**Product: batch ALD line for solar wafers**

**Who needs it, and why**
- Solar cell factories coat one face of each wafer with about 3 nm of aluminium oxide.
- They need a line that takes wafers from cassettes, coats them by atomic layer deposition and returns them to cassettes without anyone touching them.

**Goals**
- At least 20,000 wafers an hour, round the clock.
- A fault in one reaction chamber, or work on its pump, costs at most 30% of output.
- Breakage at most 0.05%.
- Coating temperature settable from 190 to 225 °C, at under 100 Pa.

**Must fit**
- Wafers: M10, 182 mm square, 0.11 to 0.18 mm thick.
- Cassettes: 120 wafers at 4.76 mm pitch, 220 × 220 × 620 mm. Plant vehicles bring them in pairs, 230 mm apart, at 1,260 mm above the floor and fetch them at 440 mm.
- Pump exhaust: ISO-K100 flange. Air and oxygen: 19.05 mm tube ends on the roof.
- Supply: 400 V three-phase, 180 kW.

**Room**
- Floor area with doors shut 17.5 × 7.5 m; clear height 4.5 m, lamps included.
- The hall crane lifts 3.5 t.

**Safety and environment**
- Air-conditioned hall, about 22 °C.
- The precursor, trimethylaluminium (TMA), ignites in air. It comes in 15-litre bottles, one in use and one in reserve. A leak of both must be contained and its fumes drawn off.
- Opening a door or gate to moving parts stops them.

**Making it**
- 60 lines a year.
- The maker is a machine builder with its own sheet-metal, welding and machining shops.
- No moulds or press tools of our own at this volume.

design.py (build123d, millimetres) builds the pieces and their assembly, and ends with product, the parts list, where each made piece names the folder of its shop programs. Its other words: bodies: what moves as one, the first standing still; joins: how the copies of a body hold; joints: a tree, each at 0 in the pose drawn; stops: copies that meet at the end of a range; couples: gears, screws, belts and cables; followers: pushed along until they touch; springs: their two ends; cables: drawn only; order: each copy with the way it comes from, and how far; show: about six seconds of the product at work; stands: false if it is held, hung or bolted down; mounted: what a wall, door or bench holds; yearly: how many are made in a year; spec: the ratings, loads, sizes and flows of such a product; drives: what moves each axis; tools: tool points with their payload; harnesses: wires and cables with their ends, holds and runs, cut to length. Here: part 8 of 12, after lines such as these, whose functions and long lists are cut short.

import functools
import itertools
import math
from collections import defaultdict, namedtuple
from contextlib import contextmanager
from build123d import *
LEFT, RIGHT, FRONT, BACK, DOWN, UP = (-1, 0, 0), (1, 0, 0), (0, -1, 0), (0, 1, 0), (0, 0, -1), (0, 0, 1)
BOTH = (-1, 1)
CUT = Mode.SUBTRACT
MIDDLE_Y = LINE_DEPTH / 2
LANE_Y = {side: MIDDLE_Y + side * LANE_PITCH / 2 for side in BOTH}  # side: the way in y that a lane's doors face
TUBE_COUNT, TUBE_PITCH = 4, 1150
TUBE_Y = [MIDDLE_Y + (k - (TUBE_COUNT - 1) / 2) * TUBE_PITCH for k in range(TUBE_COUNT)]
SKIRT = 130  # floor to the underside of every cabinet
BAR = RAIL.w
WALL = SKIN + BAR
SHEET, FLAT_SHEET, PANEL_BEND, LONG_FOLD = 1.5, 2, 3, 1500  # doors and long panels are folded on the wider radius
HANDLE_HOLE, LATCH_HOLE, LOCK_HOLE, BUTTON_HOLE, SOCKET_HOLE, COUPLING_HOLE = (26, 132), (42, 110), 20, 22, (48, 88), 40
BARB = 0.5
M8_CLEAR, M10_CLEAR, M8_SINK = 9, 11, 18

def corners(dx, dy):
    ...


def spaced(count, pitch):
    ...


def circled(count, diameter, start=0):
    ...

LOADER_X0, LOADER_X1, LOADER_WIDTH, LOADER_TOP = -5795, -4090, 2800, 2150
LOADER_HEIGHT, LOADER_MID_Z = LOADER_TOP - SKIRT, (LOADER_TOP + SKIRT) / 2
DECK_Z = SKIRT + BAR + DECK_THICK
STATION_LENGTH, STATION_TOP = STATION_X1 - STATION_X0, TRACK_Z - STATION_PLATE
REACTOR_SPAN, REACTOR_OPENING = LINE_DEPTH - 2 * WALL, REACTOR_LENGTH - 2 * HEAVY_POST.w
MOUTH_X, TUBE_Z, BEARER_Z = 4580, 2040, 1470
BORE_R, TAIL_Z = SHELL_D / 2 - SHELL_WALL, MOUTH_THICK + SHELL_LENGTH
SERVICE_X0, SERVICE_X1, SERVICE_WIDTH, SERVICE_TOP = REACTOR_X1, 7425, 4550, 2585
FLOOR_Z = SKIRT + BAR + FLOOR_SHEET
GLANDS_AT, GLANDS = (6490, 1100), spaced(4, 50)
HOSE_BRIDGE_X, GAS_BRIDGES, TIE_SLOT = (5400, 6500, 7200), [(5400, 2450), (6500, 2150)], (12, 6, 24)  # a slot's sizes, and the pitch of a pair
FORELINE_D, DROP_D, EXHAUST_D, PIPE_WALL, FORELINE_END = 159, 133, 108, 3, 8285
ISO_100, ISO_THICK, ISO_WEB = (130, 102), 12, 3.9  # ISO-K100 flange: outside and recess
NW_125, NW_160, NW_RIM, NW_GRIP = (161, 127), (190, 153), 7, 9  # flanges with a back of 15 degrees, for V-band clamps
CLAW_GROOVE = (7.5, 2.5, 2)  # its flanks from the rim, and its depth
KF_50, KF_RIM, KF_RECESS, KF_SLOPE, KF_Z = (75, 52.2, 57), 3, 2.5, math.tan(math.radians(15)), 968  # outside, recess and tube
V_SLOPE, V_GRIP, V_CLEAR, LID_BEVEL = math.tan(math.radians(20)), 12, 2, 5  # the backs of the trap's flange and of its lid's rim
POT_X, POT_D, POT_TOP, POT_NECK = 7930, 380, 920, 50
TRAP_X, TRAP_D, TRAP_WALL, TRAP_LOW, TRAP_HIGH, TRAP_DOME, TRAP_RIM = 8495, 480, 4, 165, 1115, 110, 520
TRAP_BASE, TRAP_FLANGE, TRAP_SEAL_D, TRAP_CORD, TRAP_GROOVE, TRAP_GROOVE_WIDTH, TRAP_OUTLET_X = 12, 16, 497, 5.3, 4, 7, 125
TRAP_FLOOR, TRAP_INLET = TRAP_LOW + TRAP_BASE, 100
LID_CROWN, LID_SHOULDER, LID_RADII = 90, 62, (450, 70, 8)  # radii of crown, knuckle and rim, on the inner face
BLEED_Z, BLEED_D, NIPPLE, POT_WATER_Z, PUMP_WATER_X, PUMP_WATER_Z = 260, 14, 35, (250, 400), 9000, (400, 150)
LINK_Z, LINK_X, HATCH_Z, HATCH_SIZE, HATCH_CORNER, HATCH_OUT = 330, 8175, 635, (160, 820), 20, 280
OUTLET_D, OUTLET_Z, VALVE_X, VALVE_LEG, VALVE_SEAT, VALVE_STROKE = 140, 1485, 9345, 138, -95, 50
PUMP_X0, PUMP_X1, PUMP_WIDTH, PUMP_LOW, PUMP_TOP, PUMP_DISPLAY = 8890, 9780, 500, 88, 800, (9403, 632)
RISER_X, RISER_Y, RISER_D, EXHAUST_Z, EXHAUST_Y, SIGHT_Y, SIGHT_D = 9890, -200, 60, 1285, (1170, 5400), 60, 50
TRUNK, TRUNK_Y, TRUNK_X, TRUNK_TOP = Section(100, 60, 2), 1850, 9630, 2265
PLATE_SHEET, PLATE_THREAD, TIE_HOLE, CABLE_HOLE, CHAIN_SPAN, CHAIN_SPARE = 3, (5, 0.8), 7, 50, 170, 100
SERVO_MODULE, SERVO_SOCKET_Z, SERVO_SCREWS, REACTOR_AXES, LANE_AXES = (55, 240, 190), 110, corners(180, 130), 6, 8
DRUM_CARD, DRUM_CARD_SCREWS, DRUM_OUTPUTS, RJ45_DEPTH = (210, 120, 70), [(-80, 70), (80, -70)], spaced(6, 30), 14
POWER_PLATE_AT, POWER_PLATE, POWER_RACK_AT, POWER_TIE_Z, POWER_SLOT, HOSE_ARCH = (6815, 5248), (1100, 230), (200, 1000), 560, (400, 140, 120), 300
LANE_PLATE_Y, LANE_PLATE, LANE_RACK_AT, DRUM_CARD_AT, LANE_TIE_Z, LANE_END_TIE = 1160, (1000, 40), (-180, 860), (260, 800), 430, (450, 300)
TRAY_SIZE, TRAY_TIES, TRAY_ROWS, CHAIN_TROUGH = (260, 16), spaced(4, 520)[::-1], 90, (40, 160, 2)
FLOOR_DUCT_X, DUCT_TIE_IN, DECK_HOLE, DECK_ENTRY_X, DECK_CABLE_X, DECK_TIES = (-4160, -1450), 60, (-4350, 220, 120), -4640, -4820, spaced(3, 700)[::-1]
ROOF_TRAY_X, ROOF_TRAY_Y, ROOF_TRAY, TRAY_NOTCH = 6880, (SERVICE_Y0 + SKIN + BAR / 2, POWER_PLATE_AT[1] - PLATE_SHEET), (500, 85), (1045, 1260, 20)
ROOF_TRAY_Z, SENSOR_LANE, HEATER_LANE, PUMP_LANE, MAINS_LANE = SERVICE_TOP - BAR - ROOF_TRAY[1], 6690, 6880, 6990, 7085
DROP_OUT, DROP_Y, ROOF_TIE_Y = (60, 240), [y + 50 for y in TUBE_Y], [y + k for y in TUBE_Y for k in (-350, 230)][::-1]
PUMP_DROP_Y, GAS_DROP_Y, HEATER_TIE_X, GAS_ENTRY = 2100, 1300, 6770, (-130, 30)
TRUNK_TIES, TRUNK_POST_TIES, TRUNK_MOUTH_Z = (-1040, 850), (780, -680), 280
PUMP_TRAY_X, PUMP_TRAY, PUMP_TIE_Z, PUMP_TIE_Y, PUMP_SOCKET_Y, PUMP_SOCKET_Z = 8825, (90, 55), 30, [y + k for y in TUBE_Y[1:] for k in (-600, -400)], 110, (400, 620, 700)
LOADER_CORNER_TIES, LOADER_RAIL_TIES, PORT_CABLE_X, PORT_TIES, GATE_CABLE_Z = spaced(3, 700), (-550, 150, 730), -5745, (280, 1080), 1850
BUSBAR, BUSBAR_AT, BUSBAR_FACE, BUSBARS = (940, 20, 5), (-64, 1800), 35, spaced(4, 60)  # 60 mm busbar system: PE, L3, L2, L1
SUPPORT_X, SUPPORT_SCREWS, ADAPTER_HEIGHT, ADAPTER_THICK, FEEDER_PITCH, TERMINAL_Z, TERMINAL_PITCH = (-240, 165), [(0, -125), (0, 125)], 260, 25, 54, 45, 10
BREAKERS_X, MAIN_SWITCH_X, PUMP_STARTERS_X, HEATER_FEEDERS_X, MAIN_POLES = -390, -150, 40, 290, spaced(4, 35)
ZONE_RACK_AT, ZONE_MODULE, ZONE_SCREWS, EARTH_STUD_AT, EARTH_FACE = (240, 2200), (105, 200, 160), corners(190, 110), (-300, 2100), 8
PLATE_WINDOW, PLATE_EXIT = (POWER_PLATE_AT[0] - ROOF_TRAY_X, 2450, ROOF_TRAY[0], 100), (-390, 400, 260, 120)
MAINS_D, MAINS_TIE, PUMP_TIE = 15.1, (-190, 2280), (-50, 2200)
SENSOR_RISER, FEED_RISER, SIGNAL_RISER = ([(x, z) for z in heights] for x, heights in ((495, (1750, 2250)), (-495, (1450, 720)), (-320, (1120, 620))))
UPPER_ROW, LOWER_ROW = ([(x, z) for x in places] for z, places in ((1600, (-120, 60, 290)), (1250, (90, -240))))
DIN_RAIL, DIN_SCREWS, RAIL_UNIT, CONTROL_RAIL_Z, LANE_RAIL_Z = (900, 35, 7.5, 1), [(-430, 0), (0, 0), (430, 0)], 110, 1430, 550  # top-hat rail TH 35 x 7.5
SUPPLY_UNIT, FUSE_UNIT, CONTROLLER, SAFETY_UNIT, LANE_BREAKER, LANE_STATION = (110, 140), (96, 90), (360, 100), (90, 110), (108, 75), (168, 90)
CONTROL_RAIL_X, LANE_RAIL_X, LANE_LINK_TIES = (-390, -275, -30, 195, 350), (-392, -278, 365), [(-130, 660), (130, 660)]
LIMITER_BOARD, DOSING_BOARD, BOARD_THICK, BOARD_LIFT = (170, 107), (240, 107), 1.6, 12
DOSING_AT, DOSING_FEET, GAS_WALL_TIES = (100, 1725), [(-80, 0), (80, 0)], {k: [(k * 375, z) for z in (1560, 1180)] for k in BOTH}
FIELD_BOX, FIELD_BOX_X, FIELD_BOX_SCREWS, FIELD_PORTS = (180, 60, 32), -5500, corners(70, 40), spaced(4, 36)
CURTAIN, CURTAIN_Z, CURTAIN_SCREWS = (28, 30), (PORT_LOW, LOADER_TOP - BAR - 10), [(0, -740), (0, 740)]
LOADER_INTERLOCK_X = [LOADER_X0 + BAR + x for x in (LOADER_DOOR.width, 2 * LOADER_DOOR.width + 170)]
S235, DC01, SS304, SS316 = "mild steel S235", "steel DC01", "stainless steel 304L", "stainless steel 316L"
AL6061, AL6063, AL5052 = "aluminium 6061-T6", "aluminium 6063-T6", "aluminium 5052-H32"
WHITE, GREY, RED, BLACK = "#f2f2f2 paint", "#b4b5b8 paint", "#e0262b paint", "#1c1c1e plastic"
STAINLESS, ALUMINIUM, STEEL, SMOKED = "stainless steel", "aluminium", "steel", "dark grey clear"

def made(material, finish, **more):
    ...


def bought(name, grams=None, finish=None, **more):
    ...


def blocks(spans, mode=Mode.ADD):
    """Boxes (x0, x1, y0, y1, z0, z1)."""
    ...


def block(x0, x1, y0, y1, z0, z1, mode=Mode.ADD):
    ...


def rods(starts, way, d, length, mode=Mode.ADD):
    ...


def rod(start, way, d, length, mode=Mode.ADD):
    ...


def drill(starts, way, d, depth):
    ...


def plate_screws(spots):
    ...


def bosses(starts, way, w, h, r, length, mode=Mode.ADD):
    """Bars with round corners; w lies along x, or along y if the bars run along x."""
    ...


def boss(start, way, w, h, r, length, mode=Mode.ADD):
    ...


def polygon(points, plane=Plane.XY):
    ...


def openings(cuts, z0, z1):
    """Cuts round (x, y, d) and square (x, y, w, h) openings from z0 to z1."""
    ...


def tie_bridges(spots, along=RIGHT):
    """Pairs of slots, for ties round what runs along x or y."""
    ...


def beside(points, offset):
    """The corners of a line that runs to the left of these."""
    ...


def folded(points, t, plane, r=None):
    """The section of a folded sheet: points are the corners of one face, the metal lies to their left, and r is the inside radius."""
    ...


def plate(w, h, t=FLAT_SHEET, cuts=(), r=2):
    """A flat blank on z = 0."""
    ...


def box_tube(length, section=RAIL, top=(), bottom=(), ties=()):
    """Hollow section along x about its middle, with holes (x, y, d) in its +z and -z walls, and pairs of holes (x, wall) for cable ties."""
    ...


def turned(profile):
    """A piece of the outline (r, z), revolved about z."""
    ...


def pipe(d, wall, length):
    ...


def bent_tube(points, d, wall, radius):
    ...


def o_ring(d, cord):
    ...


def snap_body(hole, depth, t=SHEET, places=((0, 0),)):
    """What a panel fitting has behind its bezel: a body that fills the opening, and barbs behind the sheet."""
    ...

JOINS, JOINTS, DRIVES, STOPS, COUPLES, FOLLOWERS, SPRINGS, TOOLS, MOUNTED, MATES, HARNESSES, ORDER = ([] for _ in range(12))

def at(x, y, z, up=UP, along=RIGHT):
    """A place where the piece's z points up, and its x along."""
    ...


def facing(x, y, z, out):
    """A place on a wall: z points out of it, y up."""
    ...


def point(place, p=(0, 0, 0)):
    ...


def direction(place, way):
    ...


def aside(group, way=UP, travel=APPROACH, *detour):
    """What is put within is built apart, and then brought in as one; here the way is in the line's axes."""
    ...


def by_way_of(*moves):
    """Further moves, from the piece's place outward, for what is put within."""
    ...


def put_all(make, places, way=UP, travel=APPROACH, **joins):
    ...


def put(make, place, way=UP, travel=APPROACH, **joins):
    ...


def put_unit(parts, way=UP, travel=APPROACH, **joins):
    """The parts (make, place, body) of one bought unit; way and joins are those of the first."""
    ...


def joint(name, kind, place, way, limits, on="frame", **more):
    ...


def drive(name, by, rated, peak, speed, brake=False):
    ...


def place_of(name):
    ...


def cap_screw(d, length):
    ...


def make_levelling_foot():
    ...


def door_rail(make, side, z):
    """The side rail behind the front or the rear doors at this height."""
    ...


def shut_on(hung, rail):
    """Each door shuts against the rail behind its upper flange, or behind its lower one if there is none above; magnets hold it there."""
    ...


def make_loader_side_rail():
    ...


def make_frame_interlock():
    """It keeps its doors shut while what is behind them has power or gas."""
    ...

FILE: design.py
# ======== Pump station: tube, condensing pot, filter trap, isolation valve, dry pump, exhaust header

def iso_flange(size):
    """ISO-K: its front on z = 0, its back with the claw groove toward -z."""
    r, bore, back = size[0] / 2, size[1] / 2, -ISO_THICK
    inner, outer, floor = r - CLAW_GROOVE[0], r - CLAW_GROOVE[1], back + CLAW_GROOVE[2]
    return turned([(bore, 0), (bore, back), (inner, back), (inner, floor), (outer, floor), (outer, back), (r, back), (r, 0)])


def iso_ring(size, web=12):
    lip = size[1] / 2 - 0.15
    return turned([(lip - 2, -2), (lip, -2), (lip, 0), (lip + web, 0), (lip + web, ISO_WEB), (lip, ISO_WEB), (lip, ISO_WEB + 2), (lip - 2, ISO_WEB + 2)])


def nw_flange(size):
    """Its front on z = 0, its tapered back toward -z."""
    r, bore = size[0] / 2, size[1] / 2
    hub = bore + PIPE_WALL
    return turned([(bore, 0), (bore, -ISO_THICK), (hub, -ISO_THICK), (hub, -NW_RIM - (r - hub) * KF_SLOPE), (r, -NW_RIM), (r, 0)])


def v_band(d, low, high, grip, slope, t=1.5, bolt=8):
    """Its flanks bear on the backs of two flanges whose rims reach from low to high; its root stands clear of them, so that the bolt wedges them together."""
    r = d / 2
    inside = [(r - grip, high + grip * slope), (r + V_CLEAR, high - V_CLEAR * slope), (r + V_CLEAR, low + V_CLEAR * slope), (r - grip, low - grip * slope)]
    middle = (low + high) / 2
    with BuildPart() as band:
        blocks([(x - 0.7 * bolt, x + 0.7 * bolt, 0.9 * r, r + 2.5 * bolt, middle - 0.8 * bolt, middle + 0.8 * bolt) for x in spaced(2, 3 * bolt)])
        drill([(0, 0, middle - bolt)], UP, d + 2 * V_CLEAR + t, 2 * bolt)
        add(turned([*inside, *beside(inside, t)[::-1]]))
        rod((-4 * bolt, r + 1.7 * bolt, middle), RIGHT, bolt, 7 * bolt)
    return band.part


def kf_flange():
    """KF50: its front on z = 0."""
    r, recess, tube = (d / 2 for d in KF_50)
    return turned([(recess - 1, -KF_RECESS), (recess, -KF_RECESS), (recess, 0), (r, 0), (r, -KF_RIM), (tube, -KF_RIM - (r - tube) * KF_SLOPE), (tube, -22), (recess - 1, -22)])


@made(SS304, STAINLESS)
def make_pipe_flange():
    return iso_flange(ISO_100)  # ISO-K100 flange


@bought("NW125 centring ring with FKM O-ring", 85, STAINLESS, material=SS304)
def make_small_centring_ring():
    return iso_ring(NW_125)


@bought("NW160 centring ring with FKM O-ring", 105, STAINLESS, material=SS304)
def make_large_centring_ring():
    return iso_ring(NW_160)


@bought("V-band clamp NW125, flanks at 15 degrees, with T-bolt", 295, STAINLESS, flexible=True)
def make_small_band_clamp():
    return v_band(NW_125[0], -NW_RIM, ISO_WEB + NW_RIM, NW_GRIP, KF_SLOPE)


@bought("V-band clamp NW160, flanks at 15 degrees, with T-bolt", 330, STAINLESS, flexible=True)
def make_large_band_clamp():
    return v_band(NW_160[0], -NW_RIM, ISO_WEB + NW_RIM, NW_GRIP, KF_SLOPE)


@bought("NW160 weld flange", 740, STAINLESS, material=SS304)
def make_foreline_flange():
    return nw_flange(NW_160)


@bought("KF50 centring ring with FKM O-ring", 25, STAINLESS, material=SS304)
def make_exhaust_ring():
    return iso_ring(KF_50, 7)


@bought("V-band clamp KF50, flanks at 15 degrees, with T-bolt", 70, STAINLESS, flexible=True)
def make_exhaust_clamp():
    return v_band(KF_50[0], -KF_RIM, ISO_WEB + KF_RIM, 7.5, KF_SLOPE, 1, 5)

@bought("V-band clamp 520, flanks at 20 degrees, with T-bolt", 900, STAINLESS, flexible=True)
def make_trap_band_clamp():
    return v_band(TRAP_RIM, V_GRIP * V_SLOPE - TRAP_FLANGE, TRAP_WALL - LID_BEVEL * V_SLOPE, V_GRIP, V_SLOPE)


@made(SS304, STAINLESS)
def make_foreline():
    start = MOUTH_X + TAIL_Z
    with BuildPart() as line:
        add(pipe(FORELINE_D, PIPE_WALL, FORELINE_END - start))
        drill([(0, 0, POT_X - start)], FRONT, DROP_D - 2 * PIPE_WALL, FORELINE_D)
    return line.part


def end_cap(size):
    return turned([(0, 0), (size[0] / 2, 0), (size[0] / 2, ISO_THICK), (0, ISO_THICK)])


@bought("NW160 blank flange", 1850, STAINLESS, material=SS304)
def make_foreline_cap():
    with BuildPart() as cap:  # the foreline is rodded out from here
        add(nw_flange(NW_160))
        rod((0, 0, -ISO_THICK), UP, NW_160[1], ISO_THICK - 4.5)
    return cap.part


@made(SS304, STAINLESS)
def make_exhaust_cap():
    return end_cap(ISO_100)


POT_INLET_Z = POT_TOP + POT_NECK
DROP_LENGTH = TUBE_Z - POT_INLET_Z - ISO_WEB - TRAP_INLET


@made(SS304, STAINLESS)
def make_drop_pipe():
    with BuildPart() as drop:
        add(pipe(DROP_D, PIPE_WALL, DROP_LENGTH))
        drill([(-DROP_D, 0, DROP_LENGTH)], RIGHT, FORELINE_D, 2 * DROP_D)
    return drop.part


def water_elbow(x, y, z, way):
    rod((x, y - 2, z), BACK, 18, NIPPLE)
    rod(Vector(x, y + NIPPLE, z) - Vector(way) * 14, way, 24, NIPPLE + 14)


def castors(spots, top):
    rods([(x + 20, y - 16, 45) for x, y in spots], BACK, 90, 32)
    blocks([span for x, y in spots for span in ((x - 15, x + 35, y - 22, y + 22, 35, top - 12), (x - 35, x + 35, y - 35, y + 35, top - 12, top))])


@bought("water-cooled condensing trap 380, NW125, on jacking castors", 70_000, STAINLESS, material=SS304)
def make_condensing_pot():
    r, lid, neck, outlet = POT_D / 2, POT_D / 2 + 22, DROP_D / 2, LINK_X - POT_X
    with BuildPart() as pot:
        add(turned([(0, TRAP_LOW - 20), (lid, TRAP_LOW - 20), (lid, TRAP_LOW), (r, TRAP_LOW), (r, POT_TOP - 120), (lid, POT_TOP - 110), (lid, POT_TOP - 70), (r + 10, POT_TOP - 60),
                    (lid, POT_TOP - 50), (lid, POT_TOP - 8), (r, POT_TOP), (neck, POT_TOP), (neck, POT_INLET_Z), (0, POT_INLET_Z)]))
        rod((0, 0, LINK_Z), RIGHT, DROP_D, outlet)
        add([Pos(0, 0, POT_INLET_Z) * nw_flange(NW_125), at(outlet, 0, LINK_Z, RIGHT, BACK) * nw_flange(NW_125)])
        drill([(0, 0, TRAP_LOW - 10)], UP, POT_D - 8, POT_TOP - TRAP_LOW)
        drill([(0, 0, LINK_Z)], UP, NW_125[1], POT_TOP)
        drill([(0, 0, LINK_Z)], RIGHT, NW_125[1], outlet)
        castors(corners(115, 115), TRAP_LOW - 20)
        risers = circled(14, POT_D + 34, -90)[:2]  # cooling water in and out, each with its cock
        rods([(x, y, TRAP_LOW) for x, y in risers], UP, 24, POT_TOP - 100 - TRAP_LOW)
        rods([(x, y, z) for (x, y), z in zip(risers, (520, 300))], UP, 42, 60)
        for z, way in zip(POT_WATER_Z, (LEFT, RIGHT)):
            water_elbow(0, r, z, way)
    return pot.part


@bought("weld-on vessel dolly 500 on four braked castors", 9000, STAINLESS, material=SS304)
def make_trap_dolly():
    with BuildPart() as dolly:
        add(turned([(150, TRAP_LOW - 6), (255, TRAP_LOW - 6), (255, TRAP_LOW + 10), (TRAP_D / 2 + 8, TRAP_LOW + 10), (TRAP_D / 2 + 8, TRAP_LOW), (150, TRAP_LOW)]))
        castors(corners(160, 160), TRAP_LOW - 6)
    return dolly.part


@made(SS304, STAINLESS)
def make_trap_base():
    return turned([(0, 0), (TRAP_D / 2 + 6, 0), (TRAP_D / 2 + 6, TRAP_BASE), (0, TRAP_BASE)])


@made(SS304, STAINLESS)
def make_trap_shell():
    with BuildPart() as shell:
        add(pipe(TRAP_D, TRAP_WALL, TRAP_HIGH - TRAP_FLANGE - TRAP_FLOOR))
        drill([(0, 0, LINK_Z - TRAP_FLOOR)], LEFT, DROP_D, TRAP_D)
        drill([(0, 0, BLEED_Z - TRAP_FLOOR)], BACK, BLEED_D, TRAP_D)
        boss((0, 0, HATCH_Z - TRAP_FLOOR), FRONT, *HATCH_SIZE, HATCH_CORNER, TRAP_D, CUT)
    return shell.part


@bought("weld-in vacuum hatch 160 x 820 with FKM seal, twelve claws and a plug cover", 20_000, STAINLESS, material=SS304)
def make_trap_hatch():
    w, h = HATCH_SIZE
    with BuildPart() as hatch:  # origin on the trap's axis; the cover's plug lies flush with the bore, so that no gas passes the filter
        boss((0, 0, HATCH_OUT), DOWN, w, h, HATCH_CORNER, 60)
        boss((0, 0, HATCH_OUT), DOWN, w + 30, h + 30, 12, 18)
        drill([(0, -h, 0)], BACK, TRAP_D - 2 * TRAP_WALL, 2 * h)
        bosses([(k * (w / 2 + 14), y, HATCH_OUT + 10) for k in BOTH for y in spaced(6, 150)], DOWN, 26, 24, 4, 36)
    return hatch.part


@bought("NW125 half nipple, tube 133 x 3, 100 long", 1420, STAINLESS, material=SS304)
def make_trap_inlet():
    with BuildPart() as nipple:
        add([nw_flange(NW_125), Pos(0, 0, -TRAP_INLET) * pipe(DROP_D, PIPE_WALL, TRAP_INLET)])
    return nipple.part


@made(SS304, STAINLESS)
def make_trap_flange():
    bore, (inner, outer) = TRAP_D / 2 - TRAP_WALL, (TRAP_SEAL_D / 2 + r for r in spaced(2, TRAP_GROOVE_WIDTH))
    return turned([(bore, 0), (bore, -TRAP_FLANGE), (TRAP_RIM / 2 - V_GRIP, -TRAP_FLANGE), (TRAP_RIM / 2, V_GRIP * V_SLOPE - TRAP_FLANGE),
                   (TRAP_RIM / 2, 0), (outer, 0), (outer, -TRAP_GROOVE), (inner, -TRAP_GROOVE), (inner, 0)])


@bought("O-ring 492 x 5.3, FKM", 64, "black rubber", material="rubber FKM")
def make_trap_seal():
    return o_ring(TRAP_SEAL_D, TRAP_CORD)


def lid_profile(t=0):
    """The inner face of the dished lid from crown to rim, or the face t outside it."""
    r, top = TRAP_D / 2 - TRAP_WALL, TRAP_DOME - TRAP_WALL
    points = beside([(0, top), (LID_CROWN, top), (r, LID_SHOULDER), (r, 0), (TRAP_RIM / 2, 0)], t)
    with BuildLine() as outline:
        FilletPolyline(*points, radius=[radius + k * t for radius, k in zip(LID_RADII, (1, 1, -1))])
    return outline.wire()


LID_EDGE = [(TRAP_RIM / 2 - LID_BEVEL, TRAP_WALL), (TRAP_RIM / 2, TRAP_WALL - LID_BEVEL * V_SLOPE), (TRAP_RIM / 2, TRAP_WALL)]


@made(SS304, STAINLESS)
def make_trap_lid():
    inner, outer = lid_profile(), lid_profile(TRAP_WALL)
    with BuildPart() as lid:
        with BuildSketch(Plane.XZ):
            with BuildLine():
                add([inner, outer])
                Line((0, TRAP_DOME - TRAP_WALL), (0, TRAP_DOME))
                Line((TRAP_RIM / 2, 0), (TRAP_RIM / 2, TRAP_WALL))
            make_face()
        revolve(axis=Axis.Z)
        add(turned(LID_EDGE), mode=CUT)
        drill([(0, TRAP_OUTLET_X)], UP, OUTLET_D, TRAP_DOME)
    return lid.part


@bought("weld-in air bleed valve 24 V with metering needle and inlet filter, 2 l/min", 320, STAINLESS, material=SS304)
def make_air_bleed_valve():
    with BuildPart() as valve:  # its air burns what is left of the precursor to dust on the filter discs
        rod((0, 0, -2 * TRAP_WALL), UP, BLEED_D, 40)
        boss((0, 0, 30), UP, 30, 30, 3, 36)
        rod((0, 0, 66), UP, 18, 24)
        rod((0, 0, 48), BACK, 28, 62)
        rod((0, 0, 48), FRONT, 12, 36)
        drill([(0, 0, -2 * TRAP_WALL)], UP, 6, 50)
    return valve.part


@bought("filter cartridge 470, six stainless mesh discs with PTFE wiper rims on a spindle", 22_000, STAINLESS, material=SS304)
def make_trap_filter():
    with BuildPart() as cartridge:
        rod((0, 0, 0), UP, 300, 6)
        rod((0, 0, 0), UP, 30, 880)
        rods([(0, 0, 550 + z) for z in spaced(6, 110)], UP, TRAP_D - 2 * TRAP_WALL - 2, 15)
        rods([(0, 0, 556 + z) for z in spaced(6, 110)], UP, TRAP_D - 2 * TRAP_WALL - 0.1, 3)
        extrude([Pos(x, y, 10) * polygon(circled(6, 100)).face() for x, y in circled(6, 290)], 880, dir=UP, mode=CUT)  # the mesh in these windows is left out
    return cartridge.part


@bought("foreline elbow 140 with weld end, bellows between two tie rods and NW160 flange", 10_500, STAINLESS, material=SS304)
def make_trap_elbow():
    length, drop = VALVE_X - VALVE_LEG - ISO_WEB - TRAP_X - TRAP_OUTLET_X, OUTLET_Z - TRAP_HIGH - 55
    with BuildPart() as elbow:
        add(bent_tube([(0, 0, -drop), (0, 0, 0), (length - ISO_THICK, 0, 0)], OUTLET_D, PIPE_WALL, 115))
        end = at(length, 0, 0, RIGHT, BACK)
        add([end * nw_flange(NW_160), *(end * Pos(0, 0, -z) * pipe(158, 11, 6) for z in (ISO_THICK + 3, 82, 96, 110, 124))])
        blocks([(length - x, length - x - 10, k * (OUTLET_D / 2 - 1), k * 108, -12, 12) for x in (55, 135) for k in BOTH])
        rods([(length - 45, k * 95, 0) for k in BOTH], LEFT, 12, 110)  # they bear the air's 1.7 kN on the bellows
    return elbow.part


VALVE = "angle isolation valve NW160 with soft start, spring-return air cylinder and two switches"


@bought(VALVE, 24_000, STAINLESS, material=SS304)
def make_isolation_valve():
    bore = NW_160[1] / 2
    with BuildPart() as valve:  # z along the stem, the outlet toward -y
        add(turned([(0, -VALVE_LEG), (79.5, -VALVE_LEG), (79.5, -112), (95, -104), (95, 150), (78, 160), (78, 235), (35, 285), (35, 325), (0, 325)]))
        rod((0, 0, 0), FRONT, FORELINE_D, VALVE_LEG)
        boss((0, 80, 40), BACK, 90, 170, 8, 42)  # pilot and switch box
        add([at(0, 0, -VALVE_LEG, DOWN) * nw_flange(NW_160), at(0, -VALVE_LEG, 0, FRONT) * nw_flange(NW_160)])
        add(turned([(0, -VALVE_LEG), (bore, -VALVE_LEG), (bore, VALVE_SEAT), (90, VALVE_SEAT), (90, 110), (12.2, 110), (12.2, 270), (0, 270)]), mode=CUT)
        drill([(0, 0, 0)], FRONT, 2 * bore, VALVE_LEG)
    return valve.part


@bought(VALVE, 2600, STAINLESS, material=SS304)
def make_isolation_valve_disc():
    return turned([(0, VALVE_SEAT), (84, VALVE_SEAT), (84, VALVE_SEAT + 10), (12, VALVE_SEAT + 14), (12, 200), (0, 200)])


@bought("dry screw vacuum pump with booster, 3600 m3/h, 400 V 11 kW, with inlet spool and exhaust silencer", 632_300, WHITE)
def make_dry_pump():
    x0, x1, half = PUMP_X0 - VALVE_X, PUMP_X1 - VALVE_X, PUMP_WIDTH / 2
    with BuildPart() as pump:  # origin on the floor under its inlet
        boss(((x0 + x1) / 2, 0, PUMP_LOW), UP, x1 - x0, PUMP_WIDTH, 14, PUMP_TOP - PUMP_LOW)
        drill([(0, 0, PUMP_TOP)], DOWN, NW_160[1], 150)
        rods([(x, k * (half - 40) - 18, 38) for x in (x0 + 130, x1 - 280) for k in BOTH], BACK, 76, 36)
        blocks([(x - 25, x + 25, k * (half - 15), k * (half - 65), 30, PUMP_LOW) for x in (x0 + 130, x1 - 280) for k in BOTH])
        rods([(x, k * (half - 35), 0) for x in (x0 + 40, x1 - 60) for k in BOTH], UP, 36, PUMP_LOW)  # jacking feet
        rods([(x0, PUMP_SOCKET_Y, z) for z in PUMP_SOCKET_Z], LEFT, 44, 45)  # nitrogen, control and power
        for z in PUMP_WATER_Z:
            water_elbow(PUMP_WATER_X - VALVE_X, half, z, LEFT)
        block(x0, x0 + 3, -half + 20, half - 20, 495, 505, CUT)
        add(facing(PUMP_DISPLAY[0] - VALVE_X, -half, PUMP_DISPLAY[1], FRONT) * plate(106, 42, 4, r=12))  # display
        add([Pos(0, 0, PUMP_TOP) * pump_inlet_spool(), Pos(RISER_X - VALVE_X, RISER_Y) * pump_silencer()])
    return pump.part


def pump_inlet_spool():
    length = OUTLET_Z - VALVE_LEG - ISO_WEB - PUMP_TOP
    with BuildPart() as spool:  # valve and spool are lifted off before the pump is rolled out
        add([pipe(FORELINE_D, PIPE_WALL, length), pipe(225, 36, 16), Pos(0, 0, length) * nw_flange(NW_160)])
        add([Pos(*p, 16) * cap_screw(10, 30) for p in circled(8, 200, 22.5)])  # ISO-F160
    return spool.part


def pump_silencer():
    with BuildPart() as riser:
        rod((0, 0, 0), UP, RISER_D, KF_Z - 20)
        rod((0, 0, 200), LEFT, 44, RISER_X - PUMP_X1)
        drill([(0, 0, 170)], UP, RISER_D - 6, KF_Z)
        add(Pos(0, 0, KF_Z) * kf_flange())
    return riser.part


@bought("exhaust shut-off ball valve DN50 with check flap and bellows, KF50 and weld end 60", 2900, STAINLESS, material=SS304)
def make_exhaust_valve():
    top = EXHAUST_Z - 38 - KF_Z - ISO_WEB
    with BuildPart() as valve:  # it lets one pump go while the others run
        rod((0, 0, 20), UP, RISER_D, top - 20)
        rod((0, 0, 78), LEFT, 22, 130)
        block(-110, -70, -16, 16, 58, 113)
        rods([(0, 0, 165 + z) for z in spaced(5, 12)], UP, RISER_D + 8, 6)
        rod((0, 0, 208), UP, 86, 18)
        drill([(0, 0)], UP, RISER_D - 6, top)
        add(Rot(180, 0, 0) * kf_flange())
    return valve.part


@made(SS304, STAINLESS)
def make_exhaust_header():
    with BuildPart() as header:  # z along the row of pumps, y down
        add(pipe(EXHAUST_D, PIPE_WALL, EXHAUST_Y[1] - EXHAUST_Y[0] - ISO_THICK))
        drill([(0, 0, y + RISER_Y - EXHAUST_Y[0]) for y in TUBE_Y], BACK, RISER_D, EXHAUST_D)
        drill([(0, 0, y + SIGHT_Y - EXHAUST_Y[0]) for y in TUBE_Y], LEFT, SIGHT_D, EXHAUST_D)
    return header.part


@bought("weld-in cleaning port KF50 with blank", 520, "#1c1c1e paint", material=SS304)
def make_cleaning_port():
    return turned([(SIGHT_D / 2 - 2, 42), (SIGHT_D / 2, 42), (SIGHT_D / 2, 85), (37.5, 88), (37.5, 100), (0, 100), (0, 92), (SIGHT_D / 2 - 2, 92)])


@made(S235, WHITE)
def make_cable_trunk():
    return box_tube(TRUNK_X - SERVICE_X1, TRUNK, bottom=[((TRUNK_X - SERVICE_X1 - TRUNK.h) / 2 - 2, 0, CABLE_HOLE)], ties=[(x, DOWN) for x in TRUNK_TIES])


@made(S235, WHITE)
def make_cable_trunk_post():
    length = TRUNK_TOP - TRUNK.h - SKIRT
    return box_tube(length, TRUNK, top=[(TRUNK_MOUTH_Z - SKIRT - length / 2, 0, 60)], ties=[(z, DOWN) for z in TRUNK_POST_TIES])


def clamp_joint(clamp, place, pair):
    put(clamp, place, "opened", clamp=pair)


def build_pump_line(number, y, tail):
    """Gives the pump and the place of its exhaust. Pot and pump are rolled under their flanges and jacked up."""
    inlet, link, end = Pos(POT_X, y, POT_INLET_Z), facing(LINK_X, y, LINK_Z, RIGHT), facing(FORELINE_END + ISO_THICK, y, TUBE_Z, RIGHT)
    with aside(f"foreline {number}", RIGHT, 1300):
        line = put(make_foreline, facing(MOUTH_X + TAIL_Z, y, TUBE_Z, RIGHT), weld=tail)
        end_flange = put(make_foreline_flange, end, weld=line)
        drop = put(make_drop_pipe, inlet * Pos(0, 0, ISO_WEB + TRAP_INLET), DOWN, weld=line)
        drop_flange = put(make_trap_inlet, inlet * at(0, 0, ISO_WEB, DOWN), weld=drop)
    put(make_large_centring_ring, end)
    clamp_joint(make_large_band_clamp, end, [end_flange, put(make_foreline_cap, end * at(0, 0, ISO_WEB, DOWN), DOWN)])
    put(make_small_centring_ring, inlet, DOWN)
    with by_way_of((600, 0, 0)):
        pot = put(make_condensing_pot, Pos(POT_X, y, 0), DOWN, 3)
    clamp_joint(make_small_band_clamp, inlet, [pot, drop_flange])

    put(make_small_centring_ring, link)
    rim = Pos(TRAP_X, y, TRAP_HIGH)
    with aside(f"trap {number}", RIGHT):
        base = put(make_trap_base, Pos(TRAP_X, y, TRAP_LOW))
        shell = put(make_trap_shell, Pos(TRAP_X, y, TRAP_FLOOR), weld=base)
        flange = put(make_trap_flange, rim, weld=shell)
        stub = put(make_trap_inlet, link * at(0, 0, ISO_WEB, DOWN), weld=shell)
        put(make_trap_hatch, facing(TRAP_X, y, HATCH_Z, FRONT), weld=shell)
        put(make_air_bleed_valve, facing(TRAP_X, y + TRAP_D / 2, BLEED_Z, BACK), weld=shell)
        put(make_trap_dolly, Pos(TRAP_X, y, 0), DOWN, weld=base)
        put(make_trap_filter, Pos(TRAP_X, y, TRAP_FLOOR), travel=TRAP_HIGH, rests=base)
        put(make_trap_seal, rim * Pos(0, 0, TRAP_CORD / 2 - TRAP_GROOVE))
        with aside(f"trap lid {number}"):
            lid = put(make_trap_lid, rim * Rot(0, 0, -90))
            elbow = put(make_trap_elbow, Pos(TRAP_X + TRAP_OUTLET_X, y, OUTLET_Z), weld=lid)
        clamp_joint(make_trap_band_clamp, rim, [flange, lid])
    clamp_joint(make_small_band_clamp, link, [pot, stub])

    name, stem = f"isolation valve {number}", facing(VALVE_X, y, OUTLET_Z, RIGHT)
    valve_inlet, valve_outlet = stem * at(0, 0, -VALVE_LEG, DOWN), at(VALVE_X, y, OUTLET_Z - VALVE_LEG, DOWN)
    put(make_large_centring_ring, valve_inlet, DOWN)
    valve = put_unit([(make_isolation_valve, stem), (make_isolation_valve_disc, stem, name)])
    clamp_joint(make_large_band_clamp, valve_inlet, [elbow, valve[0]])
    joint(name, "slide", stem, UP, (0, VALVE_STROKE))
    drive(name, valve, 4000, 4700, 50)
    put(make_large_centring_ring, valve_outlet)
    with by_way_of((1200, 0, 0)):
        pump = put(make_dry_pump, Pos(VALVE_X, y, 0), DOWN, 3)
    clamp_joint(make_large_band_clamp, valve_outlet, [valve[0], pump])
    return pump, place_of(put(make_exhaust_ring, Pos(RISER_X, y + RISER_Y, KF_Z)))


def build_pump_station(tails, end_panel):
    pumps, exhausts = zip(*(build_pump_line(number, y, tail) for number, (y, tail) in enumerate(zip(TUBE_Y, tails), 1)))
    start, end = (at(RISER_X, y, EXHAUST_Z, BACK) for y in EXHAUST_Y)
    with aside("exhaust header"):
        header = put(make_exhaust_header, start)
        valves = put_all(make_exhaust_valve, [exhaust * Pos(0, 0, ISO_WEB) for exhaust in exhausts], DOWN, weld=header)
        put(make_exhaust_cap, start * Rot(180, 0, 0), weld=header)
        MATES.append([put(make_pipe_flange, end, weld=header), "ISO-K100 flange", point(end), BACK])
        put_all(make_cleaning_port, [facing(RISER_X, y + SIGHT_Y, EXHAUST_Z, LEFT) for y in TUBE_Y], weld=header)
    for exhaust, *pair in zip(exhausts, pumps, valves):
        clamp_joint(make_exhaust_clamp, exhaust, pair)
    MOUNTED.append(put(make_levelling_foot, Pos(TRUNK_X - TRUNK.h / 2, TRUNK_Y, 0)))
    post = put(make_cable_trunk_post, at(TRUNK_X - TRUNK.h / 2, TRUNK_Y, (SKIRT + TRUNK_TOP - TRUNK.h) / 2, LEFT, UP), RIGHT, weld=MOUNTED[-1])
    put(make_cable_trunk, Pos((SERVICE_X1 + TRUNK_X) / 2, TRUNK_Y, TRUNK_TOP - TRUNK.h / 2), weld=[post, end_panel])
    MOUNTED.append(put(make_pump_tray, Pos(PUMP_TRAY_X, 0, 0)))


# ======== Drive plates

def plate_holes(middle, screws):
    return [(middle[0] + x, middle[1] + y, PLATE_THREAD[0]) for x, y in screws]


@made(DC01, GREY)
def make_power_plate():
    (w, depth), t, x = POWER_PLATE, PLATE_SHEET, POWER_RACK_AT[0]
    screws = [plate_holes(POWER_RACK_AT, SERVO_SCREWS), plate_holes(ZONE_RACK_AT, ZONE_SCREWS), plate_holes((0, CONTROL_RAIL_Z), DIN_SCREWS),
              *(plate_holes((u, BUSBAR_AT[1]), SUPPORT_SCREWS) for u in SUPPORT_X)]
    ties = tie_bridges([(x, POWER_TIE_Z), MAINS_TIE, PUMP_TIE, *SENSOR_RISER, *FEED_RISER, *SIGNAL_RISER], BACK) + tie_bridges(UPPER_ROW + LOWER_ROW)
    with BuildPart() as board:  # its cheeks reach the rear service door, and arch over the water hoses
        extrude(folded([(-w / 2, depth), (-w / 2, -t), (w / 2, -t), (w / 2, depth)], t, Plane.XZ.offset(-FLOOR_Z)), SERVICE_TOP - BAR - FLOOR_Z, dir=BACK)
        blocks([(k * w / 2, k * (w / 2 - 2 * t), FLOOR_Z, FLOOR_Z + HOSE_ARCH, -t, depth) for k in BOTH], CUT)
        openings([*itertools.chain(*screws), *ties, (x, *POWER_SLOT), PLATE_WINDOW, PLATE_EXIT], -t, 0)
    return board.part


@made(DC01, GREY)
def make_lane_drive_plate():
    (w, depth), t = LANE_PLATE, PLATE_SHEET
    ties = tie_bridges([(0, LANE_TIE_Z)], BACK) + tie_bridges([*LANE_LINK_TIES, *((k * LANE_END_TIE[0], LANE_END_TIE[1]) for k in BOTH)])
    with BuildPart() as board:
        extrude(folded([(w / 2, -depth), (w / 2, 0), (-w / 2, 0), (-w / 2, -depth)], t, Plane.XZ.offset(-SKIRT - BAR)), STATION_TOP - SKIRT - BAR, dir=BACK)
        openings([*plate_holes(LANE_RACK_AT, SERVO_SCREWS), *plate_holes(DRUM_CARD_AT, DRUM_CARD_SCREWS), *plate_holes((0, LANE_RAIL_Z), DIN_SCREWS), *ties], -t, 0)
    return board.part


@made(DC01, WHITE)
def make_cable_tray():
    w, h = TRAY_SIZE
    with BuildPart() as channel:
        extrude(folded([(w / 2, -h), (w / 2, 0), (-w / 2, 0), (-w / 2, -h)], FLAT_SHEET, Plane.YZ), REACTOR_OPENING / 2 + BAR, both=True)
        openings(tie_bridges(itertools.product(TRAY_TIES, spaced(3, TRAY_ROWS))), -FLAT_SHEET, 0)
    return channel.part


@made(DC01, GREY)
def make_pump_tray():
    """The cables are tied to its high wall, and leave over the low one."""
    (w, h), t, y0, y1 = PUMP_TRAY, FLAT_SHEET, PUMP_TIE_Y[0] - DUCT_TIE_IN, PUMP_TIE_Y[-1] + DUCT_TIE_IN
    with BuildPart() as channel:
        extrude(folded([(-w / 2, h), (-w / 2, 0), (w / 2, 0), (w / 2, TRAY_SIZE[1])], t, Plane.XZ.offset(-y0), 2 * t), y1 - y0, dir=BACK)
        openings([(0, y, M10_CLEAR) for y in (y0 + 25, (y0 + y1) / 2, y1 - 25)], 0, t)  # anchors
        bosses([(-w / 2, y, PUMP_TIE_Z + k) for y in PUMP_TIE_Y for k in spaced(2, TIE_SLOT[2])], RIGHT, *TIE_SLOT[:2], 1.5, t, CUT)
    return channel.part


@made(DC01, WHITE)
def make_roof_tray():
    """Sensor, heater, pump and mains cables lie in four lanes, and leave through its floor."""
    (w, h), (y0, y1), t = ROOF_TRAY, ROOF_TRAY_Y, FLAT_SHEET
    drops = [*itertools.product((SENSOR_LANE, HEATER_LANE), DROP_Y), (PUMP_LANE, PUMP_DROP_Y)]
    cuts = [*((*p, *DROP_OUT) for p in drops), (SENSOR_LANE, GAS_DROP_Y, DROP_OUT[0], DROP_OUT[1] - 80), *tie_bridges([(HEATER_TIE_X, y - 100) for y in TUBE_Y]),
            *tie_bridges(itertools.product((SENSOR_LANE, HEATER_LANE, PUMP_LANE, MAINS_LANE), ROOF_TIE_Y), BACK), *tie_bridges([(HEATER_TIE_X, GLANDS_AT[1])])]
    with BuildPart() as channel:
        extrude(folded([(-w / 2, h), (-w / 2, -t), (w / 2, -t), (w / 2, h)], t, Plane.XZ.offset(-y0), 4 * t), y1 - y0, dir=BACK)
        block(-w / 2, 0, *TRAY_NOTCH, h, CUT)  # the mains come in here
        openings([(x - ROOF_TRAY_X, *rest) for x, *rest in cuts], -t, 0)
    return channel.part


@made(S235, GREY)
def make_floor_duct():
    length = FLOOR_DUCT_X[1] - FLOOR_DUCT_X[0]
    return box_tube(length, TRUNK, ties=[(x, UP) for x in spaced(2, length - 2 * DUCT_TIE_IN)])


def mounting_flange(w, h, screws):
    boss((0, 0, 0), UP, w, h + 40, 3, 3)
    rods(screws, DOWN, PLATE_THREAD[0], 6)
    rods(screws, UP, 8.5, 8)
    extrude([Pos(x, y, 8) * polygon(circled(6, 4.6)).face() for x, y in screws], -2.7, mode=CUT)


def axis_modules(axes):
    """They follow the supply module, which is twice as wide."""
    return spaced(axes + 2, SERVO_MODULE[0])[2:]


def servo_drives(axes):
    (w, h, depth), xs = SERVO_MODULE, axis_modules(axes)
    with BuildPart() as rack_:
        mounting_flange((axes + 2) * w, h, SERVO_SCREWS)
        boss((xs[0] - 1.5 * w, 0, 0), UP, 2 * w - 2, h, 2, depth)
        bosses([(x, 0, 0) for x in xs], UP, w - 2, h, 2, depth)
        blocks([(x - 16, x + 16, h / 2 - 45, h / 2 - 20, depth - 2, depth) for x in xs], CUT)  # displays
        blocks([(x - 7, x + 7, y - 8, y + 8, depth - RJ45_DEPTH, depth) for x in xs for y in spaced(2, 24)], CUT)  # field bus, RJ45
        block(xs[0] - 2 * w, xs[-1] + w / 4, h / 2, h / 2 + 12, depth - 70, depth - 20)  # cover of the DC link
    return rack_.part


SERVO_DRIVES = "servo drives 400 V with safe torque off: supply module {} kW with mains filter and {} axis modules, on a flange with four captive screws M5"


@bought(SERVO_DRIVES.format(7, REACTOR_AXES), 14_000, "#55565a plastic", material="PC", threads=plate_screws(SERVO_SCREWS))
def make_reactor_servo_drives():
    return servo_drives(REACTOR_AXES)


@bought(SERVO_DRIVES.format(4, LANE_AXES), 16_000, "#55565a plastic", material="PC", threads=plate_screws(SERVO_SCREWS))
def make_lane_servo_drives():
    return servo_drives(LANE_AXES)


@bought("controller for six drum motors 24 V 40 W, with field bus and two captive screws M5", 900, "#9a9b9e plastic", material="PC", threads=plate_screws(DRUM_CARD_SCREWS))
def make_drum_motor_controller():
    w, h, depth = DRUM_CARD
    with BuildPart() as controller:
        mounting_flange(w, h, DRUM_CARD_SCREWS)
        boss((0, 0, 0), UP, w, h, 4, depth)
        drill([(x, 0, depth) for x in DRUM_OUTPUTS], DOWN, 5, 1)  # a lamp for each output
    return controller.part


# ======== Switchgear and controls. Like devices that stand side by side are drawn as one row

def claws(w, ys, width, t):
    """The back of a unit that clips over bars or a rail."""
    for reach, z in ((0, 0), (BARB, -t)):
        blocks([(-w / 2, w / 2, y + k * (width / 2 - reach), y + k * (width / 2 + 2), -t - 2, z) for y in ys for k in BOTH])


def screw_terminals(xs, y, z, d=6):
    drill([(x, y, z) for x in xs], DOWN, d, 4)


def poles(middles, count, pitch):
    return [middle + x for middle in middles for x in spaced(count, pitch)]


@made("copper ETP", "tin")
def make_busbar():
    with BuildPart() as bar:
        Box(*BUSBAR, align=(Align.CENTER, Align.CENTER, Align.MAX))
    return bar.part


@bought("busbar clamp support, four poles at 60 for bars 20 x 5, with two captive screws M5", 240, "#c4c5c8 plastic", material="PA6-GF30 V0", threads=plate_screws(SUPPORT_SCREWS))
def make_busbar_support():
    _, w, t = BUSBAR
    with BuildPart() as support:
        mounting_flange(20, 230, SUPPORT_SCREWS)
        boss((0, 0, 0), UP, 20, 230, 2, BUSBAR_FACE + 15)
        blocks([(-10, 10, y - w / 2, y + w / 2, BUSBAR_FACE - t, BUSBAR_FACE) for y in BUSBARS], CUT)
    return support.part


@bought("push-on busbar end cover, four poles at 60 for bars 20 x 5", 60, "#c4c5c8 plastic", material="PA6 V0")
def make_busbar_end_cover():
    _, w, t = BUSBAR
    with BuildPart() as cover:  # x outward from the ends of the bars
        block(-7, 5, -115, 115, -t - 8, 10)
        blocks([(-7, 0, y - w / 2, y + w / 2, 0.02 - t, -0.02) for y in BUSBARS], CUT)
    return cover.part


@bought("weld-on earth stud M8 with contact collar and nut", 30, "copper", material=S235)
def make_earth_stud():
    with BuildPart() as stud_:
        add(turned([(0, 0), (10, 0), (10, EARTH_FACE), (4, EARTH_FACE), (4, EARTH_FACE + 20), (0, EARTH_FACE + 20)]))
        extrude(Pos(0, 0, EARTH_FACE + 4) * polygon(circled(6, 15)).face(), 6.5)
    return stud_.part


def busbar_adapter(w, terminals, edge, d=6):
    """It covers the bars; its terminals stand at the upper or the lower edge."""
    y = edge * (ADAPTER_HEIGHT / 2 - 15)
    boss((0, 0, 0), UP, w, ADAPTER_HEIGHT, 2, ADAPTER_THICK)
    claws(w - 4, BUSBARS, *BUSBAR[1:])
    boss((0, y, 0), UP, w, 30, 2, TERMINAL_Z + 20)
    screw_terminals(terminals, y, TERMINAL_Z + 20, d)


@bought("main switch: moulded-case circuit breaker 400 V 250 A, three poles and earth terminal, with extension shaft, on a busbar adapter", 3400, "#3a3a3e plastic", material="BMC")
def make_main_switch():
    with BuildPart() as switch:
        busbar_adapter(140, MAIN_POLES, 1, 16)
        boss((MAIN_POLES[2], 0, ADAPTER_THICK), UP, 105, 165, 3, 86)
        rod((MAIN_POLES[2], 0, 110), UP, 76, 22)
        boss((MAIN_POLES[2], 0, 132), UP, 8, 8, 1, MIDDLE_Y + SERVICE_WIDTH / 2 - POWER_PLATE_AT[1] - BUSBAR_FACE - 132 - 8)
    return switch.part


@bought("snap-in door-coupling handle for the main switch, padlockable; it bolts the door to the shaft while the switch is on", 320, BLACK, material="PA6")
def make_main_switch_handle():
    with BuildPart() as handle:
        boss((0, 0, 0), UP, 90, 90, 12, 14)
        snap_body(COUPLING_HOLE, 24)
        boss((0, 0, 14), UP, 20, 95, 6, 26)
        add(turned([(0, -24), (14, -24), (7, -14), (7, -4), (0, -4)]), mode=CUT)
    return handle.part


@bought("four load feeders 400 V: circuit breaker adjustable from 22 to 32 A, safety contactor with 24 V coil and field bus module, on busbar adapters", 5000, "#9a9b9e plastic",
        material="PA6-GF30 V0")
def make_load_feeders():
    """One for each tube: a breaker with its knob, and a contactor above it. One row starts the pumps, set to 22 A; the other feeds the heaters, set to 30 A."""
    xs = spaced(TUBE_COUNT, FEEDER_PITCH)
    with BuildPart() as row:
        busbar_adapter(TUBE_COUNT * FEEDER_PITCH, poles(xs, 4, TERMINAL_PITCH), 1)
        for y, height in ((-60, 97), (45, 85)):
            bosses([(x, y, ADAPTER_THICK) for x in xs], UP, 45, height, 2, 75)
            bosses([(x, y, 100) for x in xs], UP, 45, 45, 2, 20)
        rods([(x, -60, 120) for x in xs], UP, 28, 10)
    return row.part


def miniature_breakers(xs, z):
    bosses([(x, 0, z) for x in xs], UP, FEEDER_PITCH - 1, 45, 1, 20)
    blocks([(x - 24, x + 24, -4, 6, z + 20, z + 30) for x in xs])


@bought("five circuit breakers 400 V, two of 20 A and three of 16 A, three poles, on busbar adapters", 3300, "#e4e4e6 plastic", material="PA6-GF30 V0")
def make_supply_breakers():
    xs = spaced(5, FEEDER_PITCH)
    with BuildPart() as row:
        busbar_adapter(5 * FEEDER_PITCH, poles(xs, 4, TERMINAL_PITCH), -1)
        bosses([(x, 0, ADAPTER_THICK) for x in xs], UP, FEEDER_PITCH - 1, 88, 1, 50)
        miniature_breakers(xs, ADAPTER_THICK + 50)
    return row.part


@bought("twelve-zone temperature controller: four modules of three fused solid-state relays 400 V 20 A with type K inputs, field bus, on a flange with four captive screws M5",
        9500, "#55565a plastic", material="PC V0", threads=plate_screws(ZONE_SCREWS))
def make_zone_controller():
    w, h, depth = ZONE_MODULE
    xs = spaced(TUBE_COUNT, w)
    with BuildPart() as rack_:
        mounting_flange(TUBE_COUNT * w, h, ZONE_SCREWS)
        bosses([(x, 0, 0) for x in xs], UP, w - 3, h, 2, depth)
        blocks([(x - 4, x + 4, -h / 2, h / 2, 10, 55) for x in poles(xs, 8, 12)], CUT)  # heat sinks
        blocks([(x - 30, x + 30, 30, 65, depth - 2, depth) for x in xs], CUT)  # displays
    return rack_.part

@bought("top-hat rail TH 35 x 7.5, 900 long, with three captive screws M5", 310, "zinc steel", material=DC01, threads=plate_screws(DIN_SCREWS))
def make_din_rail():
    length, w, h, t = DIN_RAIL
    half = [(w / 2 - 4, 0), (w / 2 - 4, h - t), (w / 2, h - t)]
    with BuildPart() as rail:
        extrude(folded([*((-y, z) for y, z in half[::-1]), *half], t, Plane.YZ, 0.8), length / 2, both=True)
        rods(DIN_SCREWS, DOWN, PLATE_THREAD[0], 6)
        rods(DIN_SCREWS, UP, 9.5, 4)
        extrude([Pos(x, y, 4) * polygon(circled(6, 3.5)).face() for x, y in DIN_SCREWS], -2, mode=CUT)
    return rail.part


def rail_unit(size, slices):
    """A housing for the rail, its front parted into slices with a lamp each."""
    w, depth = size
    boss((0, 0, 0), UP, w, RAIL_UNIT, 2, depth)
    claws(w - 4, [0], DIN_RAIL[1], DIN_RAIL[3])
    if slices > 1:
        blocks([(x - 0.5, x + 0.5, -RAIL_UNIT / 2, RAIL_UNIT / 2, depth - 2, depth) for x in spaced(slices - 1, w / slices)], CUT)
    drill([(x, 30, depth) for x in spaced(slices, w / slices)], DOWN, 4, 1)


@bought("power supply 400 V three-phase to 24 V 20 A, for a top-hat rail", 1500, ALUMINIUM, material=AL5052)
def make_power_supply():
    with BuildPart() as unit:
        rail_unit(SUPPLY_UNIT, 1)
        screw_terminals(spaced(8, TERMINAL_PITCH), 45, SUPPLY_UNIT[1])
        blocks([(-40, 40, y - 2, y + 2, SUPPLY_UNIT[1] - 3, SUPPLY_UNIT[1]) for y in range(-40, 20, 10)], CUT)  # vents
    return unit.part


@bought("electronic fuses 24 V, eight channels of 4 A, with terminals, for a top-hat rail", 320, "#3a6ea8 plastic", material="PA6 V0")
def make_fuse_terminals():
    with BuildPart() as unit:
        rail_unit(FUSE_UNIT, 8)
    return unit.part


@bought("programmable controller 24 V 40 W with Ethernet switch, three field bus masters and input and output modules in three separately fed groups, for a top-hat rail", 2100, "#d8d8da plastic", material="PC V0")
def make_line_controller():
    with BuildPart() as unit:
        rail_unit(CONTROLLER, 12)
    return unit.part


@bought("safety relay controller 24 V, two-channel inputs and two fused relay outputs, for a top-hat rail", 520, "#d8b020 plastic", material="PC V0")
def make_safety_relay():
    with BuildPart() as unit:
        rail_unit(SAFETY_UNIT, 4)
    return unit.part


@bought("two circuit breakers 400 V, 10 A and 6 A, three poles, with comb bar and earth terminals, for a top-hat rail", 820, "#e4e4e6 plastic", material="PA6-GF30 V0")
def make_lane_breakers():
    with BuildPart() as unit:
        rail_unit(LANE_BREAKER, 2)
        miniature_breakers(spaced(2, FEEDER_PITCH), LANE_BREAKER[1])
    return unit.part


@bought("Ethernet station 24 V with safe inputs, fused outputs and field bus master, for a top-hat rail", 780, "#d8b020 plastic", material="PC V0")
def make_lane_station():
    with BuildPart() as unit:
        rail_unit(LANE_STATION, 7)
    return unit.part


@bought("field bus box 24 V with eight safe ports M12, and four captive screws M5", 480, "#d8b020 plastic", material="PBT-GF30", threads=plate_screws(FIELD_BOX_SCREWS))
def make_field_box():
    w, h, depth = FIELD_BOX
    with BuildPart() as box:
        mounting_flange(w, h, FIELD_BOX_SCREWS)
        boss((0, 0, 0), UP, w, h, 6, depth - 4)
        rods([(x, y, 0) for x in FIELD_PORTS for y in spaced(2, h / 2)], UP, 16, depth)
    return box.part


@bought("safety light curtain transceiver 24 V, set as sender or receiver, 1700 high, with blanking and muting, and two captive screws M5", 1800, ALUMINIUM, material=AL6063, threads=plate_screws(CURTAIN_SCREWS))
def make_light_curtain():
    (w, depth), (low, high) = CURTAIN, (z - LOADER_MID_Z for z in CURTAIN_Z)
    with BuildPart() as stick:
        block(-w / 2, w / 2, low, high, 0, depth)
        fillet(stick.edges().filter_by(Axis.Y), 4)
        rods(CURTAIN_SCREWS, DOWN, PLATE_THREAD[0], 6)
        drill([(x, y, depth) for x, y in CURTAIN_SCREWS], DOWN, 10, 8)
    return stick.part


@made("FR4", "#17501c plastic")
def make_limiter_board():
    """The over-temperature cut-out: at 320 C a tube's own thermocouple drops its heater contactor, whatever the controllers do."""
    return plate(*LIMITER_BOARD, BOARD_THICK)


@made("FR4", "#17501c plastic")
def make_dosing_board():
    """It feeds the sources' valves and drives the eight pilots while door, detector, draught and nitrogen are good, and never opens precursor and oxidant of one tube together."""
    return plate(*DOSING_BOARD, BOARD_THICK)


def board_carrier(size):
    """A shallow tray: the board lies on its ledge, under four barbs."""
    (w, h), top = size, BOARD_LIFT + BOARD_THICK
    boss((0, 0, 0), UP, w + 4, h + 4, 3, top + 2)
    boss((0, 0, 3), UP, w - 4, h - 4, 1, top, CUT)
    boss((0, 0, BOARD_LIFT), UP, w + 0.4, h + 0.4, 1, top, CUT)
    blocks([(x - 12, x + 12, y, y + math.copysign(1, y), top, top + 2) for x, y in corners(w / 3, h / 2 - BARB)])


@bought("snap-in board carrier 107 x 170 for a top-hat rail", 110, "#9a9b9e plastic", material="PA6 V0")
def make_limiter_carrier():
    with BuildPart() as carrier:
        board_carrier(LIMITER_BOARD)
        claws(LIMITER_BOARD[0], [0], DIN_RAIL[1], DIN_RAIL[3])
    return carrier.part


@bought("snap-in board carrier 107 x 240 with two feet", 160, "#9a9b9e plastic", material="PA6 V0")
def make_dosing_carrier():
    with BuildPart() as carrier:
        board_carrier(DOSING_BOARD)
        snap_body(BUTTON_HOLE, 8, FLAT_SHEET, DOSING_FEET)
    return carrier.part


def fit_board(make, carrier):
    put(make, place_of(carrier) * Pos(0, 0, BOARD_LIFT), snap=carrier)


def fit_din_rail(place, units):
    rail = put(make_din_rail, place)
    return [put(make, place * Pos(x, 0, DIN_RAIL[2]), snap=rail) for make, x in units]


def fit_interlocks(rail, xs):
    """Each sits on the rail, close behind the edge of a door or a pair of doors."""
    out, way = math.copysign(1, place_of(rail).position.Y - MIDDLE_Y), direction(place_of(rail), DOWN)
    with by_way_of((0, -400 * out, 0), (-150, 0, 200 * way[2])):
        put_all(make_frame_interlock, [at(x, *near(rail, 0, 0, -BAR / 2)[1:], way, (out * way[2], 0, 0)) for x in xs], travel=30)


def fit_loader_guards(side, doors):
    """The light curtain spans both ports; the beams that meet the conveyors are blanked."""
    with by_way_of((0, PORT_TIES[0], 0)):
        put(make_field_box, Pos(FIELD_BOX_X, LANE_Y[side], DECK_Z))
    for k in BOTH:
        with by_way_of((0, -k * 500, 0), (1300, 0, 0)):
            put(make_light_curtain, facing(LOADER_X0 + BAR, LANE_Y[side] + k * (LOADER_WIDTH - WALL) / 2, LOADER_MID_Z, RIGHT))
    fit_interlocks(door_rail(make_loader_side_rail, side, LOADER_TOP), LOADER_INTERLOCK_X[side > 0:])
    shut_on(doors, make_loader_side_rail)
